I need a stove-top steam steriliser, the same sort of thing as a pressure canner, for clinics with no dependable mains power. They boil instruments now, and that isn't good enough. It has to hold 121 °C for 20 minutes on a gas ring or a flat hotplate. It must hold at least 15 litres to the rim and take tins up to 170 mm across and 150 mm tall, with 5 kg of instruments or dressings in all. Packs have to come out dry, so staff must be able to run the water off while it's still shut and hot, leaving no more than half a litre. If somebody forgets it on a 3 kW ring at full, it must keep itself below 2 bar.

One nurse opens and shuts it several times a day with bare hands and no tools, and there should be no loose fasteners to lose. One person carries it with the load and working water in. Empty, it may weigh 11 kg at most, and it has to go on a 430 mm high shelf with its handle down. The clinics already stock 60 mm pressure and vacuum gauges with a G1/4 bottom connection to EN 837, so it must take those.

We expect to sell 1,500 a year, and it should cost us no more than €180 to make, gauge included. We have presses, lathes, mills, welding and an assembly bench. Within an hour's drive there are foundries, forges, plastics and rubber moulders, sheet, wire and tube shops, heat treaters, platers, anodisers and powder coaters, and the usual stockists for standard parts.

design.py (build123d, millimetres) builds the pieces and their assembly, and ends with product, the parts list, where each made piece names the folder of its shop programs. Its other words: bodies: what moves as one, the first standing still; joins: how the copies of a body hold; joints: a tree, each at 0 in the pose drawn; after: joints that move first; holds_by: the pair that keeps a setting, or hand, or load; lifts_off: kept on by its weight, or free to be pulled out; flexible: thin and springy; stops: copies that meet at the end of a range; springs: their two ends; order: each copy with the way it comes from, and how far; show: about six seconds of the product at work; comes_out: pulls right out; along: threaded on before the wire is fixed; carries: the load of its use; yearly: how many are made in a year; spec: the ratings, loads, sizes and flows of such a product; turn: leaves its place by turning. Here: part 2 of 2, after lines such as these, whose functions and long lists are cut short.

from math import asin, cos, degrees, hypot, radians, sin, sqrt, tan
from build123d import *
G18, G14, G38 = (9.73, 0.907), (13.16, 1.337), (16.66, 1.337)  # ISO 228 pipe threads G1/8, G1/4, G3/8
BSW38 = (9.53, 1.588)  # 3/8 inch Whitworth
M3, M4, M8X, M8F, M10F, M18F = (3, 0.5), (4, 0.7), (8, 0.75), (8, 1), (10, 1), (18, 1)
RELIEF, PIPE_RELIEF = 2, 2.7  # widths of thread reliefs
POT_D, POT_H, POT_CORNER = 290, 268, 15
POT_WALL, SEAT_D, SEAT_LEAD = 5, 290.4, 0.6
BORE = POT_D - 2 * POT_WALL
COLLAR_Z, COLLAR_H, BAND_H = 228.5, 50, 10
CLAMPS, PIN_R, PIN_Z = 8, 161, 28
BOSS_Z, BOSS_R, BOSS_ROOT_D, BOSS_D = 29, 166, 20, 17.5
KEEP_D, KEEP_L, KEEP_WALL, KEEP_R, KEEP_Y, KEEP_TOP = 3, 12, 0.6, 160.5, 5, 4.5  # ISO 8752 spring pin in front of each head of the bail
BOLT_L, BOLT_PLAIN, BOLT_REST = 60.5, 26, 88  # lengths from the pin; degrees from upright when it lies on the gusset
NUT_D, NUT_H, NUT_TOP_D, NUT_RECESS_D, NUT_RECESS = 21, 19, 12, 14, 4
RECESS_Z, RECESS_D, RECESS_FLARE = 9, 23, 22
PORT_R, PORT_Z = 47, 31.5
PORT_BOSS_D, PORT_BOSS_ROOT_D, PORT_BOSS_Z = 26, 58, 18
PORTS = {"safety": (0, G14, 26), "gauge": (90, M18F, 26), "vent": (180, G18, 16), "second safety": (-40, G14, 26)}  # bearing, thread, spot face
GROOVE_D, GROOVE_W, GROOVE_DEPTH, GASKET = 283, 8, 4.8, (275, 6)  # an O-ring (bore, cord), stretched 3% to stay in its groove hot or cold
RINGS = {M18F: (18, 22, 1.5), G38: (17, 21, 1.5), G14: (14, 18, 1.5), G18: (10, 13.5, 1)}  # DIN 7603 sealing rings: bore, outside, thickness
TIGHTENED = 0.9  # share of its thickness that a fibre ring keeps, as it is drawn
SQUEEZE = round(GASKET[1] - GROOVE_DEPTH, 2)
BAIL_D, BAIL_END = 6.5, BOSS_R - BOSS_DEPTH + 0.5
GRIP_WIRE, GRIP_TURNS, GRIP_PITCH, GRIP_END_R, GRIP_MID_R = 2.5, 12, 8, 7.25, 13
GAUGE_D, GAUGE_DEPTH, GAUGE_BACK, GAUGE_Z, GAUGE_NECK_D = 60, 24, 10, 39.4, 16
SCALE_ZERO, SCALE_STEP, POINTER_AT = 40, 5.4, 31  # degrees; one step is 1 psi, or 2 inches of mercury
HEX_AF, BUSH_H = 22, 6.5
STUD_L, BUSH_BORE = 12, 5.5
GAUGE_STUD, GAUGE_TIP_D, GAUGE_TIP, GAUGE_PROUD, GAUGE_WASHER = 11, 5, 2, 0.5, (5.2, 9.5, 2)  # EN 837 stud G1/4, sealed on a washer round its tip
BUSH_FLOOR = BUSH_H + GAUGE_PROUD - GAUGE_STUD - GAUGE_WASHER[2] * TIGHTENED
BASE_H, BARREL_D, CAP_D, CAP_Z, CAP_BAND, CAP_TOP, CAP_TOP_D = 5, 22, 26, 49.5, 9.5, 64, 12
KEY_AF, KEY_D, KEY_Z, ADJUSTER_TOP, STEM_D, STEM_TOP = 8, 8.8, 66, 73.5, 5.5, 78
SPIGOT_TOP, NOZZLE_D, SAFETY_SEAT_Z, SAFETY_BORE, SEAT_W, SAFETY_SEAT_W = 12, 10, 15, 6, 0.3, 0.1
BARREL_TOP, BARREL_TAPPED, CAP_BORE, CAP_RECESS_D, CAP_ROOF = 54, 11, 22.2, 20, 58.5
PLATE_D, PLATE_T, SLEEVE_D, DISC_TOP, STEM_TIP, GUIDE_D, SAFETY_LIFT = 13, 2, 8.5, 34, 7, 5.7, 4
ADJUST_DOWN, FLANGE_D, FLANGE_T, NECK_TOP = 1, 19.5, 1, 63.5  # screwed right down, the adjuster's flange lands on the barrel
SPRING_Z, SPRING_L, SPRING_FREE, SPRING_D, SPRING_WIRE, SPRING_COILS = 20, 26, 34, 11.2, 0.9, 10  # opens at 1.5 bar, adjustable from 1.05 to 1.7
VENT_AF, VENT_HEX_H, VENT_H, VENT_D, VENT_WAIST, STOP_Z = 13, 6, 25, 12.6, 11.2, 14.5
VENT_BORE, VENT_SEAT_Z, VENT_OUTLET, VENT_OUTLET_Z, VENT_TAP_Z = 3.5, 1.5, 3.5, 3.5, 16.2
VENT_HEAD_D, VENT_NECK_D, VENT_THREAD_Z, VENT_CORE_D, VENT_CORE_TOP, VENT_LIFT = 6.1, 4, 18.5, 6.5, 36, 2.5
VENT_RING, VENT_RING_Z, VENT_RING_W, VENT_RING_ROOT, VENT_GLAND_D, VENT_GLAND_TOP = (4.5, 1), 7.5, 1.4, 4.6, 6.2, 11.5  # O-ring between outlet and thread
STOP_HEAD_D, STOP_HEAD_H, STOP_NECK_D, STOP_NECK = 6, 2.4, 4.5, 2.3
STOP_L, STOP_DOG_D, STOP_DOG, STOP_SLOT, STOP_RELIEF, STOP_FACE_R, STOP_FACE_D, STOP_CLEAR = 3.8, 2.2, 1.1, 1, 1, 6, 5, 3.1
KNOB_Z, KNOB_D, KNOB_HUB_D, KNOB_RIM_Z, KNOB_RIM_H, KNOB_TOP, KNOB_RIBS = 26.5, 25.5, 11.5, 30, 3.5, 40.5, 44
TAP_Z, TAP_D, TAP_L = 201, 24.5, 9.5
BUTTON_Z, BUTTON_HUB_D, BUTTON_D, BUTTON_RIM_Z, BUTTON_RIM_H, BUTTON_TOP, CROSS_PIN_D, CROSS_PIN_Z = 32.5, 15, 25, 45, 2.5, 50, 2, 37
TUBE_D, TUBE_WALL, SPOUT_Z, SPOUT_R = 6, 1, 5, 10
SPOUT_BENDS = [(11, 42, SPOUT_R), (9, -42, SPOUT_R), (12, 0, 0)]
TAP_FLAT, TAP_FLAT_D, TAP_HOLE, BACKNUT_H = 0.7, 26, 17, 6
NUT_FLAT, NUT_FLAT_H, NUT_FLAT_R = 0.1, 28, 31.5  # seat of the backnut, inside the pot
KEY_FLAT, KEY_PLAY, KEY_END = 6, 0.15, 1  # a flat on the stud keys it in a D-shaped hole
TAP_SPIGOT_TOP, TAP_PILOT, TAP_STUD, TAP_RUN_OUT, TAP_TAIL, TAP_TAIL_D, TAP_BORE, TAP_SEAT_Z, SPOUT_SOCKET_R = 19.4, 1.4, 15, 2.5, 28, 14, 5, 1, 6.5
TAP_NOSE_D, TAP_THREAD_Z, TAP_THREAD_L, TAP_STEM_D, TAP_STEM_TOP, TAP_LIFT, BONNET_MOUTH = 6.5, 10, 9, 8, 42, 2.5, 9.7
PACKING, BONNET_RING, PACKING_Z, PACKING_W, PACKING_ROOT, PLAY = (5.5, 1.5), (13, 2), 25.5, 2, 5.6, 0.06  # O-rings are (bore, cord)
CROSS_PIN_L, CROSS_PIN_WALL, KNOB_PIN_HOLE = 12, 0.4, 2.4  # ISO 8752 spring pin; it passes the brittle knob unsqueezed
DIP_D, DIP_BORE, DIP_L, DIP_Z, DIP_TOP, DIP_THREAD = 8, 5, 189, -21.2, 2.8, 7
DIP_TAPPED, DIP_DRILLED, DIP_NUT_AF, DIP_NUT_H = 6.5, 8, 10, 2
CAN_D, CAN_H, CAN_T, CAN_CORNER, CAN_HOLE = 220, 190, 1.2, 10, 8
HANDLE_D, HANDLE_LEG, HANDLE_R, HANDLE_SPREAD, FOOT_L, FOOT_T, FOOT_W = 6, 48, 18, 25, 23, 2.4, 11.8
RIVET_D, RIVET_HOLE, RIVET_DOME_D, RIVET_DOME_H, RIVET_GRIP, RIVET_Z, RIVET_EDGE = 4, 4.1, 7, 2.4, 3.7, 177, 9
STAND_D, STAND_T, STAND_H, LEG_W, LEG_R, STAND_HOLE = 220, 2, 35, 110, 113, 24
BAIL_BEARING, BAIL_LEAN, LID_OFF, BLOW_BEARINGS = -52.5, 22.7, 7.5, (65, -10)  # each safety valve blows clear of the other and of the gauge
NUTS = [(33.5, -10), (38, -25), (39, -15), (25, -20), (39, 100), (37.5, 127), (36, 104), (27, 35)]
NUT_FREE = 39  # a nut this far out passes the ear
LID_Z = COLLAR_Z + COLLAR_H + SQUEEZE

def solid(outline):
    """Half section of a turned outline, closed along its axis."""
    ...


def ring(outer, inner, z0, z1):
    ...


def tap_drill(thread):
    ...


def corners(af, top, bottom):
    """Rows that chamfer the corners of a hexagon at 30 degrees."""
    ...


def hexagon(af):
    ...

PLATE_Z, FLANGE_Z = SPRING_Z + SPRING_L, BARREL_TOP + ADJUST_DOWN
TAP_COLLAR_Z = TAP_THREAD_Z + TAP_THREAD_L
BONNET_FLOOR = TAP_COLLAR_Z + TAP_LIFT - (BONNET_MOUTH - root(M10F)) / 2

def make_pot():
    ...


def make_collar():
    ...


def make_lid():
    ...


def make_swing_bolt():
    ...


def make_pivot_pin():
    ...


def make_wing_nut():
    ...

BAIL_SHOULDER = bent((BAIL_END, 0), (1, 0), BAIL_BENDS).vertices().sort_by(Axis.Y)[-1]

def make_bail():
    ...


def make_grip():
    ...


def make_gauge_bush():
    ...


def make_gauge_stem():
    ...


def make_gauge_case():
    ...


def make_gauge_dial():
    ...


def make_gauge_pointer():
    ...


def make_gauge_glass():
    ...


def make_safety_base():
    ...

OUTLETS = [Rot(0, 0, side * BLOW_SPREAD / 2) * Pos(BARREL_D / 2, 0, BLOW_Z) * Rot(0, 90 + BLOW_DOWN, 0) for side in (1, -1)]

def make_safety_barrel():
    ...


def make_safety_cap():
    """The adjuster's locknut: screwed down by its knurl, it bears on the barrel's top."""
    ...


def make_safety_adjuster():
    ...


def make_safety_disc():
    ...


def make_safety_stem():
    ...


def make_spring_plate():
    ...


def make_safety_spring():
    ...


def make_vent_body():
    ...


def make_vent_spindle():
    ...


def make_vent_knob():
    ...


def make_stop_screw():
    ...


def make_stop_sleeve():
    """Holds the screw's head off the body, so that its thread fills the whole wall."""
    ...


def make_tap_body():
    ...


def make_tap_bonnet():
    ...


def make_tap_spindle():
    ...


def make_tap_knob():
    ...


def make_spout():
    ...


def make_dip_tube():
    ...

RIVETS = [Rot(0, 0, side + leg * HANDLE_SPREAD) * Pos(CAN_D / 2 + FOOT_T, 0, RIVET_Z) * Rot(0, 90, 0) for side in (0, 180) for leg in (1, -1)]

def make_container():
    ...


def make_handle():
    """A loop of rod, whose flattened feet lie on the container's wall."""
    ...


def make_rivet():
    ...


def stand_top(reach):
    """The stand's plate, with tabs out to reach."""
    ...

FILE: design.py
def make_stand():
    with BuildPart() as leg:
        with BuildSketch(Plane.XZ):
            with Locations((LEG_R, 0)):
                Circle(2 * STAND_T)
                Circle(STAND_T, mode=Mode.SUBTRACT)
                Rectangle(STAND_H, STAND_H, align=(Align.MIN, Align.MIN), mode=Mode.INTERSECT)
            with Locations((LEG_R + STAND_T, 0)):
                Rectangle(STAND_T, STAND_H - 2 * STAND_T, align=(Align.MIN, Align.MAX))
        extrude(amount=LEG_W / 2, both=True)
    with BuildPart() as stand:
        extrude(stand_top(LEG_R), amount=-STAND_T)
        with PolarLocations(0, 3), Locations((0, 0, -2 * STAND_T)):
            add(leg.part)
    return stand.part


def make_ring(inner, outer, t):
    with BuildPart() as washer:
        revolve(ring(outer, inner, 0, t * TIGHTENED))
    return washer.part


def make_thin_nut(thread, af, h):
    with BuildPart() as nut:
        revolve(solid(corners(af, h, 0)))
        extrude(hexagon(af), amount=h, mode=Mode.INTERSECT)
        Hole(thread[0] / 2)
    return nut.part


def make_o_ring(bore, cord):
    with BuildPart() as o_ring:
        Torus((bore + cord) / 2, cord / 2)
    return o_ring.part


def make_spring_pin(d, length, wall):
    with BuildPart() as pin:
        Cylinder(d / 2, length)
        Cylinder(d / 2 - wall, length, mode=Mode.SUBTRACT)
        Box(0.6 * wall, d, length, align=(Align.CENTER, Align.MAX, Align.CENTER), mode=Mode.SUBTRACT)
    return pin.part


# Places
TAP_BEARING, TAP_R = BAIL_BEARING - 90, POT_D / 2 - TAP_FLAT + RINGS[G38][2] * TIGHTENED
collar_at = Pos(0, 0, COLLAR_Z) * Rot(0, 0, BAIL_BEARING)
hinges = [collar_at * Rot(0, 0, 360 / CLAMPS * (k + 0.5)) * Pos(PIN_R, 0, PIN_Z) for k in range(CLAMPS)]
bolts_at = [hinge * Rot(0, BOLT_REST, 0) for hinge in hinges]
bail_at = collar_at * Pos(0, 0, BOSS_Z) * Rot(BAIL_LEAN, 0, 0)
grip_at = bail_at * Pos(-GRIP_PITCH * GRIP_TURNS / 2, BAIL_SHOULDER.Y) * Rot(-BAIL_LEAN, 0, 0) * Pos(0, 0, (BAIL_D + GRIP_WIRE) / 2 - GRIP_END_R) * Rot(0, 90, 0) * Rot(0, 0, 90)
lid_at = Pos(0, 0, LID_Z)
ports = {name: lid_at * Rot(0, 0, bearing) * Pos(PORT_R, 0, PORT_Z + RINGS[size][2] * TIGHTENED) * Rot(0, 0, -bearing) for name, (bearing, size, _) in PORTS.items()}
gauge_at = ports["gauge"] * Pos(0, 0, BUSH_H + GAUGE_PROUD)
safeties, vent_at = [ports["safety"], ports["second safety"]], ports["vent"] * Rot(0, 0, 200)
stop_at = vent_at * Pos(STOP_FACE_R, 0, STOP_Z) * Rot(0, 90, 0)
tap_at = Rot(0, 0, TAP_BEARING) * Pos(TAP_R, 0, TAP_Z) * Rot(0, 90, 0)
spout_at = tap_at * Pos(SPOUT_SOCKET_R, 0, SPOUT_Z) * Rot(90, 0, 0)
knob_at = tap_at * Rot(0, 0, 130)
BACKNUT_Z = BORE / 2 + NUT_FLAT - TAP_R - BACKNUT_H
can_at = Pos(0, 0, POT_WALL + STAND_H) * Rot(0, 0, TAP_BEARING + 60)
handles_at = [can_at * Rot(0, 0, side) * Plane.YZ.location * Pos(0, RIVET_Z - RIVET_EDGE, (CAN_D + FOOT_T) / 2 * cos(radians(HANDLE_SPREAD))) for side in (0, 180)]

if __name__ == "__main__":
    bolt, pin, nut = make_swing_bolt(), make_pivot_pin(), make_wing_nut()
    keeper, handle, rivet = make_spring_pin(KEEP_D, KEEP_L, KEEP_WALL), make_handle(), make_rivet()

    base, barrel, cap, adjuster = make_safety_base(), make_safety_barrel(), make_safety_cap(), make_safety_adjuster()
    disc, stem, plate, spring = make_safety_disc(), make_safety_stem(), make_spring_plate(), make_safety_spring()
    rings = {size: Pos(0, 0, -t * TIGHTENED) * make_ring(inner, outer, t) for size, (inner, outer, t) in RINGS.items()}
    assembly = Compound(children=[
        Rot(0, 0, TAP_BEARING) * make_pot(),  # Pot-1
        collar_at * make_collar(),  # Collar-1
        *[at * bolt for at in bolts_at],  # Swing bolt
        *[at * Rot(90, 0, 0) * pin for at in hinges],  # Pivot pin
        *[at * Pos(0, 0, out) * Rot(0, 0, turn) * nut for at, (out, turn) in zip(bolts_at, NUTS)],  # Wing nut
        bail_at * make_bail(),  # Bail-1
        grip_at * make_grip(),  # Grip-1
        *[collar_at * Rot(0, 0, side) * Pos(KEEP_R, KEEP_Y, BOSS_Z + KEEP_TOP - KEEP_L / 2) * Rot(0, 0, 90) * keeper for side in (0, 180)],  # Bail pin
        lid_at * make_lid(),  # Lid-1
        lid_at * Pos(0, 0, GROOVE_DEPTH - GASKET[1] / 2) * make_o_ring(GROOVE_D - 0.2, GASKET[1]),  # Gasket-1
        ports["gauge"] * rings[M18F],  # Bush sealing ring-1
        tap_at * rings[G38],  # Large sealing ring-1
        *[at * rings[G14] for at in safeties],  # Medium sealing ring
        vent_at * rings[G18],  # Small sealing ring-1
        ports["gauge"] * Rot(0, 0, 30) * make_gauge_bush(),  # Gauge bush-1
        ports["gauge"] * Pos(0, 0, BUSH_FLOOR) * make_ring(*GAUGE_WASHER),  # Gauge washer-1
        gauge_at * make_gauge_stem(),  # Gauge stem-1
        gauge_at * make_gauge_case(),  # Gauge case-1
        gauge_at * make_gauge_dial(),  # Gauge dial-1

        gauge_at * make_gauge_pointer(),  # Gauge pointer-1
        gauge_at * make_gauge_glass(),  # Gauge glass-1
        *[at * Rot(0, 0, 30) * base for at in safeties],  # Safety base
        *[at * Rot(0, 0, blow) * barrel for at, blow in zip(safeties, BLOW_BEARINGS)],  # Safety barrel
        *[at * cap for at in safeties],  # Safety cap
        *[at * Rot(0, 0, 5) * adjuster for at in safeties],  # Safety adjuster
        *[at * disc for at in safeties],  # Safety disc
        *[at * stem for at in safeties],  # Safety stem
        *[at * plate for at in safeties],  # Spring plate
        *[at * Pos(0, 0, SPRING_Z) * spring for at in safeties],  # Safety spring
        vent_at * make_vent_body(),  # Vent body-1
        vent_at * make_vent_spindle(),  # Vent spindle-1
        vent_at * Pos(0, 0, VENT_RING_Z) * make_o_ring(*VENT_RING),  # Vent ring-1
        vent_at * make_vent_knob(),  # Vent knob-1
        stop_at * make_stop_sleeve(),  # Stop sleeve-1
        stop_at * make_stop_screw(),  # Stop screw-1
        tap_at * make_tap_body(),  # Tap body-1
        tap_at * Rot(0, 0, 20) * make_tap_bonnet(),  # Tap bonnet-1
        knob_at * make_tap_spindle(),  # Tap spindle-1
        knob_at * make_tap_knob(),  # Tap knob-1
        knob_at * Pos(0, 0, CROSS_PIN_Z) * Rot(0, 90, 0) * make_spring_pin(CROSS_PIN_D, CROSS_PIN_L, CROSS_PIN_WALL),  # Knob pin-1
        tap_at * Pos(0, 0, PACKING_Z) * make_o_ring(*PACKING),  # Packing ring-1
        tap_at * Pos(0, 0, (TAP_SPIGOT_TOP + BONNET_FLOOR) / 2) * make_o_ring(*BONNET_RING),  # Bonnet ring-1
        spout_at * make_spout(),  # Spout-1
        tap_at * Pos(0, 0, BACKNUT_Z) * make_thin_nut(G38, HEX_AF, BACKNUT_H),  # Backnut-1
        tap_at * Pos(DIP_TOP, 0, DIP_Z) * Rot(0, 90, 0) * make_dip_tube(),  # Dip tube-1
        tap_at * Pos(KEY_FLAT, 0, DIP_Z) * Rot(0, 90, 0) * make_thin_nut(M8X, DIP_NUT_AF, DIP_NUT_H),  # Dip tube nut-1
        can_at * make_stand(),  # Stand-1
        can_at * make_container(),  # Container-1
        *[at * handle for at in handles_at],  # Handle
        *[can_at * at * rivet for at in RIVETS],  # Handle rivet
    ])


def point(at, x=0, y=0, z=0):
    return [round(v, 3) for v in (at * Pos(x, y, z)).position]


def way(at, x=0, y=0, z=1):
    return [round(v, 5) for v in (at * Pos(x, y, z)).position - at.position]


def screw(size, z0, z1, outside=True):
    return {"male": outside, "d": size[0], "pitch": size[1], "from": [0, 0, z0], "to": [0, 0, z1]}


def tapped(size, start, end):
    return {"male": False, "d": size[0], "pitch": size[1], "from": start, "to": end}


def made(name, material, finish, *threads, **more):
    return {name: {"folder": name.lower().replace(" ", "_"), "material": material, "finish": finish, "threads": list(threads), **more}}


def put(name, at=Location(), travel=30, **along):
    return {"put": [name], "from": way(at, **along), "travel": travel}


BRASS, NICKEL = "brass C360", "#a39e86 nickel"
EPDM = {"material": "rubber EPDM", "finish": "black rubber"}
FIBRE = {"material": "aramid fibre", "finish": "#7a4a32 plastic", "grams": 0.3}
GAUGE = "compound steam gauge 60, -30 inHg to 30 psi, G1/4 below, toughened glass window"
NUT_TURNS = [360 / BSW38[1] * (NUT_FREE - out) for out, _ in NUTS]
NUT_TIGHT = 360 / BSW38[1] * (NUT_FREE - (COLLAR_H + RECESS_Z - PIN_Z))
NUT_OFF = 360 / BSW38[1] * (BOLT_L - NUT_RECESS + 1 - NUT_FREE)
NUT_HOME = 360 / BSW38[1] * (NUT_FREE - (BOLT_PLAIN - NUT_RECESS))
WORKING_BAR, DESIGN_BAR = 1.4, 1.75
CLAMP_NEWTONS, LOAD_NEWTONS, CARRY_NEWTONS, KNOB_TORQUE = 2400, 60, 310, 1  # a clamp bears an eighth of the steam's lift and of the gasket's squeeze
BAIL_UP, VENT_OPEN, TAP_OPEN = 90 - BAIL_LEAN, 360 * VENT_LIFT / M8F[1], 360 * TAP_LIFT / M10F[1]
BAIL_FOLDED = [BAIL_UP - 139.4, BAIL_UP + 140.6]  # with the clamps up, it folds down to either side until the grip lies on the pot
CAP_SLACK = 360 * (ADJUST_DOWN + 0.5) / M10F[1]
ADJUST_IN, ADJUST_OFF = -360 * ADJUST_DOWN / M18F[1], 360 * (BARREL_TOP - PLATE_Z - PLATE_T + 1) / M18F[1]
CAP_OFF = 360 * (ADJUSTER_TOP - CAP_ROOF + 1) / M10F[1]  # off its thread and over the hexagon
clamps = range(1, CLAMPS + 1)
valves = [("", 1, safeties[0]), ("second ", 2, safeties[1])]

product = {
    "name": "Stove-top steam autoclave",
    "yearly": 1500,
    "pieces": {
        **made("Pot", "aluminium 5052-H32", "aluminium"),
        **made("Collar", "aluminium A356", "cast aluminium"),
        **made("Lid", "aluminium A356", "cast aluminium",
               *[tapped(size, point(Rot(0, 0, bearing), PORT_R, 0, PORT_Z), point(Rot(0, 0, bearing), PORT_R, 0, PORT_BOSS_Z)) for bearing, size, _ in PORTS.values()]),
        **made("Swing bolt", "free-cutting steel 11SMnPb30", NICKEL, screw(BSW38, BOLT_L, BOLT_PLAIN)),
        **made("Pivot pin", "cold-heading steel C10C", "copper", set=True),
        **made("Wing nut", "brass CW617N", NICKEL, screw(BSW38, NUT_RECESS, NUT_H, False)),
        **made("Bail", "alloy steel 25CrMo4", NICKEL),  # hardened and tempered after bending
        **made("Grip", "spring steel", NICKEL),
        **made("Gauge bush", BRASS, NICKEL, screw(M18F, -STUD_L, -RELIEF), screw(G14, BUSH_H, BUSH_FLOOR + PIPE_RELIEF, False)),
        **made("Safety base", BRASS, NICKEL, screw(G14, -STUD_L, -PIPE_RELIEF), screw(M18F, SPIGOT_TOP, BASE_H + RELIEF)),
        **made("Safety barrel", BRASS, NICKEL, screw(M18F, BASE_H, SPIGOT_TOP + 2, False), screw(M18F, BARREL_TOP, BARREL_TOP - BARREL_TAPPED, False)),
        **made("Safety cap", BRASS, NICKEL, screw(M10F, CAP_ROOF, CAP_TOP, False)),
        **made("Safety adjuster", BRASS, NICKEL, screw(M18F, PLATE_Z + PLATE_T, FLANGE_Z - RELIEF), screw(M10F, NECK_TOP, FLANGE_Z + FLANGE_T + RELIEF)),
        **made("Safety disc", BRASS, "brass", screw(M4, DISC_TOP, DISC_TOP - STEM_TIP - 1.5, False)),
        **made("Safety stem", BRASS, "nickel", screw(M4, DISC_TOP - STEM_TIP, DISC_TOP - RELIEF)),
        **made("Spring plate", BRASS, "brass"),
        **made("Safety spring", "stainless steel 304", "stainless steel"),
        **made("Vent body", BRASS, NICKEL, screw(G18, -STUD_L, -RELIEF), screw(M8F, VENT_H, VENT_TAP_Z, False), tapped(M3, [STOP_FACE_R, 0, STOP_Z], [tap_drill(M8F) / 2, 0, STOP_Z])),
        **made("Vent spindle", BRASS, "brass", screw(M8F, VENT_THREAD_Z, KNOB_Z)),
        **made("Vent knob", "bakelite", "black plastic"),
        **made("Stop screw", "stainless steel 420", NICKEL, screw(M3, STOP_DOG - STOP_L, STOP_NECK - STOP_RELIEF)),
        **made("Stop sleeve", BRASS, NICKEL),
        **made("Tap body", BRASS, NICKEL, screw(G38, -TAP_STUD, -TAP_RUN_OUT), screw(M18F, TAP_SPIGOT_TOP - TAP_PILOT, TAP_L + RELIEF), screw(M10F, TAP_SPIGOT_TOP, TAP_THREAD_Z - 1.5, False),
               tapped(M8X, [KEY_FLAT, 0, DIP_Z], [KEY_FLAT - DIP_TAPPED, 0, DIP_Z])),
        **made("Tap bonnet", BRASS, NICKEL, screw(M18F, TAP_L, TAP_SPIGOT_TOP, False)),
        **made("Tap spindle", BRASS, "brass", screw(M10F, TAP_THREAD_Z, TAP_COLLAR_Z)),
        **made("Tap knob", "bakelite", "black plastic"),
        **made("Spout", "copper", NICKEL),
        **made("Dip tube", "stainless steel 304", "stainless steel", screw(M8X, 0, DIP_THREAD)),
        **made("Stand", "aluminium 5052-H32", "aluminium"),
        **made("Container", "aluminium 3003-H14", "aluminium"),
        **made("Handle", "aluminium 5052-H32", "aluminium"),
        "Handle rivet": {"bought": f"RIVET {RIVET_D}x{RIVET_GRIP}", "material": "aluminium", "finish": "aluminium"},
        "Gasket": {"bought": "O-ring 275 x 6, EPDM 70, for steam", "grams": 29, **EPDM},
        "Gauge stem": {"bought": GAUGE, "material": "brass", "finish": "brass", "grams": 38, "threads": [screw(G14, 0, -GAUGE_STUD)]},
        "Gauge case": {"bought": GAUGE, "material": "brass", "finish": NICKEL, "grams": 80},
        "Gauge dial": {"bought": GAUGE, "material": "aluminium", "finish": "white paint", "grams": 3},
        "Gauge pointer": {"bought": GAUGE, "material": "aluminium", "finish": "black paint", "grams": 0.2},
        "Gauge glass": {"bought": GAUGE, "material": "toughened glass", "finish": "clear", "grams": 9},
        "Bush sealing ring": {"bought": "flat sealing ring DIN 7603 18 x 22 x 1.5, fibre, for M18", **FIBRE},
        "Large sealing ring": {"bought": "flat sealing ring DIN 7603 17 x 21 x 1.5, fibre, for G3/8", **FIBRE},
        "Medium sealing ring": {"bought": "flat sealing ring DIN 7603 14 x 18 x 1.5, fibre, for G1/4", **FIBRE},
        "Small sealing ring": {"bought": "flat sealing ring DIN 7603 10 x 13.5 x 1, fibre, for G1/8", **FIBRE},
        "Gauge washer": {"bought": "gauge sealing washer EN 837 5.2 x 9.5 x 2, fibre", **FIBRE},
        "Dip tube nut": {"bought": "thin panel nut M8x0.75, hexagon 10, 2 thick, brass", "material": "brass", "finish": "brass", "grams": 0.7, "threads": [screw(M8X, 0, DIP_NUT_H, False)]},
        "Backnut": {"bought": "brass backnut G3/8", "material": "brass", "finish": "brass", "grams": 10, "threads": [screw(G38, 0, BACKNUT_H, False)]},
        "Packing ring": {"bought": "ORING 5.5x1.5", **EPDM},
        "Bonnet ring": {"bought": "ORING 13x2", **EPDM},
        "Vent ring": {"bought": "ORING 4.5x1", **EPDM},
        "Bail pin": {"bought": "slotted spring pin ISO 8752 3 x 12, stainless", "material": "stainless steel 301", "finish": "stainless steel", "grams": 0.4, "flexible": True},
        "Knob pin": {"bought": "slotted spring pin ISO 8752 2 x 12, stainless", "material": "stainless steel 301", "finish": "stainless steel", "grams": 0.2, "flexible": True},
    },
    "bodies": {
        "pot": ["Pot-1"],
        "lid": ["Lid-1", "Gasket-1", "Bush sealing ring-1", "Medium sealing ring-1", "Small sealing ring-1", "Gauge bush-1", "Gauge washer-1", "Gauge stem-1", "Gauge case-1",
                "Gauge dial-1", "Gauge glass-1", "Safety base-1", "Safety barrel-1", "Safety spring-1",
                "Medium sealing ring-2", "Safety base-2", "Safety barrel-2", "Safety spring-2", "Vent body-1", "Stop sleeve-1", "Stop screw-1"],
        "adjuster": ["Safety adjuster-1", "Spring plate-1"],  # the spring holds the plate up against it, and need not turn
        "cap": ["Safety cap-1"],
        "second adjuster": ["Safety adjuster-2", "Spring plate-2"],
        "second cap": ["Safety cap-2"],
        "second safety disc": ["Safety disc-2", "Safety stem-2"],
        "bail": ["Bail-1", "Grip-1"],  # the grip is free to turn on the rod
        "pointer": ["Gauge pointer-1"],
        "safety disc": ["Safety disc-1", "Safety stem-1"],
        "vent spindle": ["Vent spindle-1", "Vent knob-1", "Vent ring-1"],
        "tap spindle": ["Tap spindle-1", "Tap knob-1", "Knob pin-1", "Packing ring-1"],
        **{f"bolt {k}": [f"Swing bolt-{k}", f"Pivot pin-{k}"] for k in clamps},
        **{f"nut {k}": [f"Wing nut-{k}"] for k in clamps},
    },
    "joins": [
        ["Collar-1", "Pot-1", "weld"],  # TIG with 4043 filler, which bears lasting steam heat, all round on the inside; it fills the V groove, and no later cut reaches it
        *[[f"Pivot pin-{k}", f"Swing bolt-{k}", "stake"] for k in clamps],
        ["Gasket-1", "Lid-1", "press"],
        ["Grip-1", "Bail-1", "linked"],
        *[[f"Bail pin-{k}", "Collar-1", "press"] for k in (1, 2)],
        ["Vent knob-1", "Vent spindle-1", "overmould"],
        ["Knob pin-1", "Tap spindle-1", "press"],
        ["Spout-1", "Tap body-1", "solder"],  # tin-silver soft solder, which leaves the tube hard
        ["Stand-1", "Pot-1", "rests"],
        ["Container-1", "Stand-1", "rests"],
    ],

    "joints": [
        {"name": "lid", "type": "turn-slide", "on": "pot", "moves": "lid", "at": point(lid_at), "axis": [0, 0, 1], "range": {"slide": [-SQUEEZE, 40], "turn": [-180, 180]},
         "lifts_off": True, "comes_out": True, "after": {"bail": BAIL_UP}},
        {"name": "bail", "type": "hinge", "on": "pot", "moves": "bail", "at": point(bail_at), "axis": way(bail_at, 1, 0, 0), "range": BAIL_FOLDED, "holds_by": ["Bail-1", "Wing nut-4"],  # it swings freely, and catches on a clamp that lies swung out
         "after": {"lid.turn": -LID_OFF, **{f"nut {k}": turns for k, turns in zip(clamps, NUT_TURNS)}, **{f"swing {k}": BOLT_REST for k in clamps}}},
        *[{"name": f"swing {k}", "type": "hinge", "on": "pot", "moves": f"bolt {k}", "at": point(at), "axis": way(at, 0, -1, 0), "range": [0, BOLT_REST],
           "holds_by": "hand", "after": {"bail": BAIL_UP, "lid.turn": -LID_OFF, f"nut {k}": turns}}  # upright, its nut holds it in the ear; with no lid it leans further in
          for k, at, turns in zip(clamps, bolts_at, NUT_TURNS)],
        *[{"name": f"nut {k}", "type": "screw", "on": f"bolt {k}", "moves": f"nut {k}", "at": point(at), "axis": way(at), "pitch": BSW38[1],
           "range": [turns - NUT_HOME, turns + NUT_OFF], "comes_out": True, "after": {"bail": BAIL_UP}} for k, at, turns in zip(clamps, bolts_at, NUT_TURNS)],  # it comes off only until the bolt's end is staked
        {"name": "pointer", "type": "hinge", "on": "lid", "moves": "pointer", "at": point(gauge_at, z=GAUGE_Z), "axis": [0, 1, 0],
         "range": [POINTER_AT - SCALE_ZERO - 15 * SCALE_STEP, POINTER_AT - SCALE_ZERO + 30 * SCALE_STEP], "holds_by": "load"},
        *[joint for which, k, at in valves for joint in (
            {"name": f"{which}safety", "type": "slide", "on": "lid", "moves": f"{which}safety disc", "at": point(at, z=SPRING_Z), "axis": [0, 0, 1], "range": [0, SAFETY_LIFT], "holds_by": "load"},
            {"name": f"{which}setting", "type": "screw", "on": "lid", "moves": f"{which}adjuster", "at": point(at), "axis": [0, 0, 1], "pitch": M18F[1],
             "range": [ADJUST_IN, ADJUST_OFF], "comes_out": True, "after": {f"{which}lock": CAP_SLACK}, "holds_by": [f"Safety cap-{k}", f"Safety barrel-{k}"]},
            {"name": f"{which}lock", "type": "screw", "on": f"{which}adjuster", "moves": f"{which}cap", "at": point(at), "axis": [0, 0, 1], "pitch": M10F[1], "range": [0, CAP_OFF], "comes_out": True})],
        {"name": "vent", "type": "screw", "on": "lid", "moves": "vent spindle", "at": point(vent_at), "axis": [0, 0, 1], "pitch": M8F[1], "range": [0, VENT_OPEN]},
        {"name": "tap", "type": "screw", "on": "pot", "moves": "tap spindle", "at": point(tap_at), "axis": way(tap_at), "pitch": M10F[1], "range": [0, TAP_OPEN]},
    ],
    "stops": [
        {"joint": "lid.slide", "at": -SQUEEZE, "between": ["Lid-1", "Collar-1"]},
        *[{"joint": f"swing {k}", "at": 0, "between": [f"Swing bolt-{k}", "Collar-1"]} for k in clamps],
        *[stop for which, k, _ in valves for stop in (
            {"joint": f"{which}safety", "at": 0, "between": [f"Safety disc-{k}", f"Safety base-{k}"]},
            {"joint": f"{which}safety", "at": SAFETY_LIFT, "between": [f"Safety disc-{k}", f"Spring plate-{k}"]},
            {"joint": f"{which}setting", "at": ADJUST_IN, "between": [f"Safety adjuster-{k}", f"Safety barrel-{k}"]},
            {"joint": f"{which}lock", "at": 0, "between": [f"Safety cap-{k}", f"Safety barrel-{k}"]})],
        *[{"joint": "bail", "at": end, "between": ["Grip-1", "Pot-1"]} for end in BAIL_FOLDED],
        {"joint": "vent", "at": 0, "between": ["Vent spindle-1", "Vent body-1"]},
        {"joint": "vent", "at": VENT_OPEN, "between": ["Vent spindle-1", "Stop screw-1"]},
        {"joint": "tap", "at": 0, "between": ["Tap spindle-1", "Tap body-1"]},
        {"joint": "tap", "at": TAP_OPEN, "between": ["Tap spindle-1", "Tap bonnet-1"]},
    ],
    "springs": [{"copy": f"Safety spring-{k}", "from": [f"{which}safety disc", point(at, z=SPRING_Z)], "to": [f"{which}adjuster", point(at, z=PLATE_Z)]} for which, k, at in valves],
    "order": [
        put("Pot-1"),
        put("Collar-1", travel=60),
        *[step for k, at in zip(clamps, bolts_at) for step in (put(f"Swing bolt-{k}", at), put(f"Pivot pin-{k}", at, 25, y=-1, z=0), put(f"Wing nut-{k}", at, 45))],
        {"group": "tap", "steps": [put("Tap body-1"), put("Spout-1", tap_at, 10, x=1, z=0), put("Large sealing ring-1", tap_at, z=-1)]},
        put("@tap", tap_at, 40),
        put("Backnut-1", tap_at, z=-1),
        {"group": "dip", "steps": [put("Dip tube-1"), put("Dip tube nut-1", travel=12)]},
        {"put": ["@dip"], "path": [[0, 0, -3.7], way(tap_at, z=-20), [0, 0, 300]]},
        {"group": "spindle", "steps": [put("Tap spindle-1"), put("Packing ring-1", tap_at, 20)]},
        put("@spindle", tap_at),
        put("Bonnet ring-1", tap_at),
        put("Tap bonnet-1", tap_at, 40),
        put("Tap knob-1", tap_at),
        put("Knob pin-1", knob_at, 20, x=1, z=0),
        put("Stand-1", travel=300),
        {"group": "container", "steps": [put("Container-1"), put("Handle-1"), put("Handle-2"), *[put(f"Handle rivet-{k}", can_at * at, 10) for k, at in enumerate(RIVETS, 1)]]},
        put("@container", travel=260),
        {"group": "lid", "steps": [
            put("Lid-1"),
            put("Gasket-1", z=-1),
            {"put": ["Bush sealing ring-1", "Medium sealing ring-1", "Small sealing ring-1", "Medium sealing ring-2"], "from": [0, 0, 1], "travel": 10},
            put("Gauge bush-1"),
            put("Gauge washer-1"),
            {"put": ["Gauge stem-1", "Gauge case-1", "Gauge dial-1", "Gauge pointer-1", "Gauge glass-1"], "from": [0, 0, 1], "travel": 20},
            put("Vent body-1"),
            {"group": "vent", "steps": [put("Vent spindle-1"), put("Vent knob-1"), put("Vent ring-1", travel=10, z=-1)]},
            put("@vent"),
            put("Stop sleeve-1", stop_at, 10),
            put("Stop screw-1", stop_at, 10),
            *[step for k in (1, 2) for step in (
                put(f"Safety base-{k}"),
                put(f"Safety barrel-{k}"),
                {"group": f"disc{k}", "steps": [put(f"Safety disc-{k}"), put(f"Safety stem-{k}")]},
                *[put(name, travel=70) for name in (f"@disc{k}", f"Safety spring-{k}", f"Spring plate-{k}", f"Safety adjuster-{k}", f"Safety cap-{k}")])]]},
        put("@lid", travel=40),
        {"group": "bail", "steps": [put("Bail-1"), {"put": ["Grip-1"], "along": "Bail-1"}]},  # the open coil flexes round the bends of the finished, plated bail
        put("@bail", bail_at, 60, y=1, z=0),  # its ends are sprung apart and let into the bosses
        {"put": ["Bail pin-1", "Bail pin-2"], "from": [0, 0, -1], "travel": 25},
    ],
    "carries": [{"on": ["Container-1"], "newtons": LOAD_NEWTONS}],

    "spec": {
        "grams": 9650,
        "celsius": [0, 131],
        "mates": [["Gauge bush-1", "G1/4"]],
        "loads": [{"in": "Pot-1", "bar": DESIGN_BAR}, {"in": "Lid-1", "bar": DESIGN_BAR}, *[{"joint": name, "newton_metres": KNOB_TORQUE} for name in ("vent", "tap")],
                  {"on": "Wing nut-1", "newtons": CLAMP_NEWTONS, "way": way(bolts_at[0])}, {"on": "Bail-1", "newtons": CARRY_NEWTONS, "way": way(bail_at, y=1, z=0), "at": point(bail_at, y=BAIL_SHOULDER.Y)}],
        "flows": [
            {"of": "steam", "bar": WORKING_BAR, "in": point(vent_at, z=-STUD_L / 2), "out": point(vent_at, y=1 - VENT_AF / 2, z=VENT_OUTLET_Z), "open": {"vent": VENT_OPEN}, "shut": {"vent": 0}, "bore": 3},
            *[{"of": "steam", "bar": WORKING_BAR, "in": point(at, z=1 - STUD_L), "out": point(at * Rot(0, 0, blow) * OUTLETS[0], z=-1.5),
               "open": {f"{which}safety": SAFETY_LIFT}, "shut": {f"{which}safety": 0}, "bore": 4} for (which, _, at), blow in zip(valves, BLOW_BEARINGS)],
            {"of": "water", "bar": WORKING_BAR, "in": point(tap_at, DIP_TOP + DIP_L - 4, 0, DIP_Z), "out": point(spout_at, SPOUT_BENDS[0][0] - 1), "open": {"tap": TAP_OPEN}, "shut": {"tap": 0}, "bore": 3}],
    },
    "show": [
        {"move": {"bail": BAIL_UP, "lid.turn": -LID_OFF}, "seconds": 0.8},
        {"move": {f"nut {k}": turns for k, turns in zip(clamps, NUT_TURNS)}, "seconds": 0.7},
        {"move": {f"swing {k}": BOLT_REST for k in clamps}, "seconds": 1},
        {"move": {"lid.slide": -SQUEEZE, **{f"nut {k}": turns - NUT_TIGHT for k, turns in zip(clamps, NUT_TURNS)}}, "seconds": 1.2},
        {"move": {"vent": VENT_OPEN}, "seconds": 0.5},
        {"move": {"vent": 0, "pointer": 108}, "seconds": 1},
        {"move": {"safety": SAFETY_LIFT}, "seconds": 0.3},
        {"move": {"safety": 0, "tap": TAP_OPEN, "pointer": POINTER_AT - SCALE_ZERO}, "seconds": 0.8},
        {"move": {"tap": 0, "pointer": -50}, "seconds": 0.5},
    ],
}
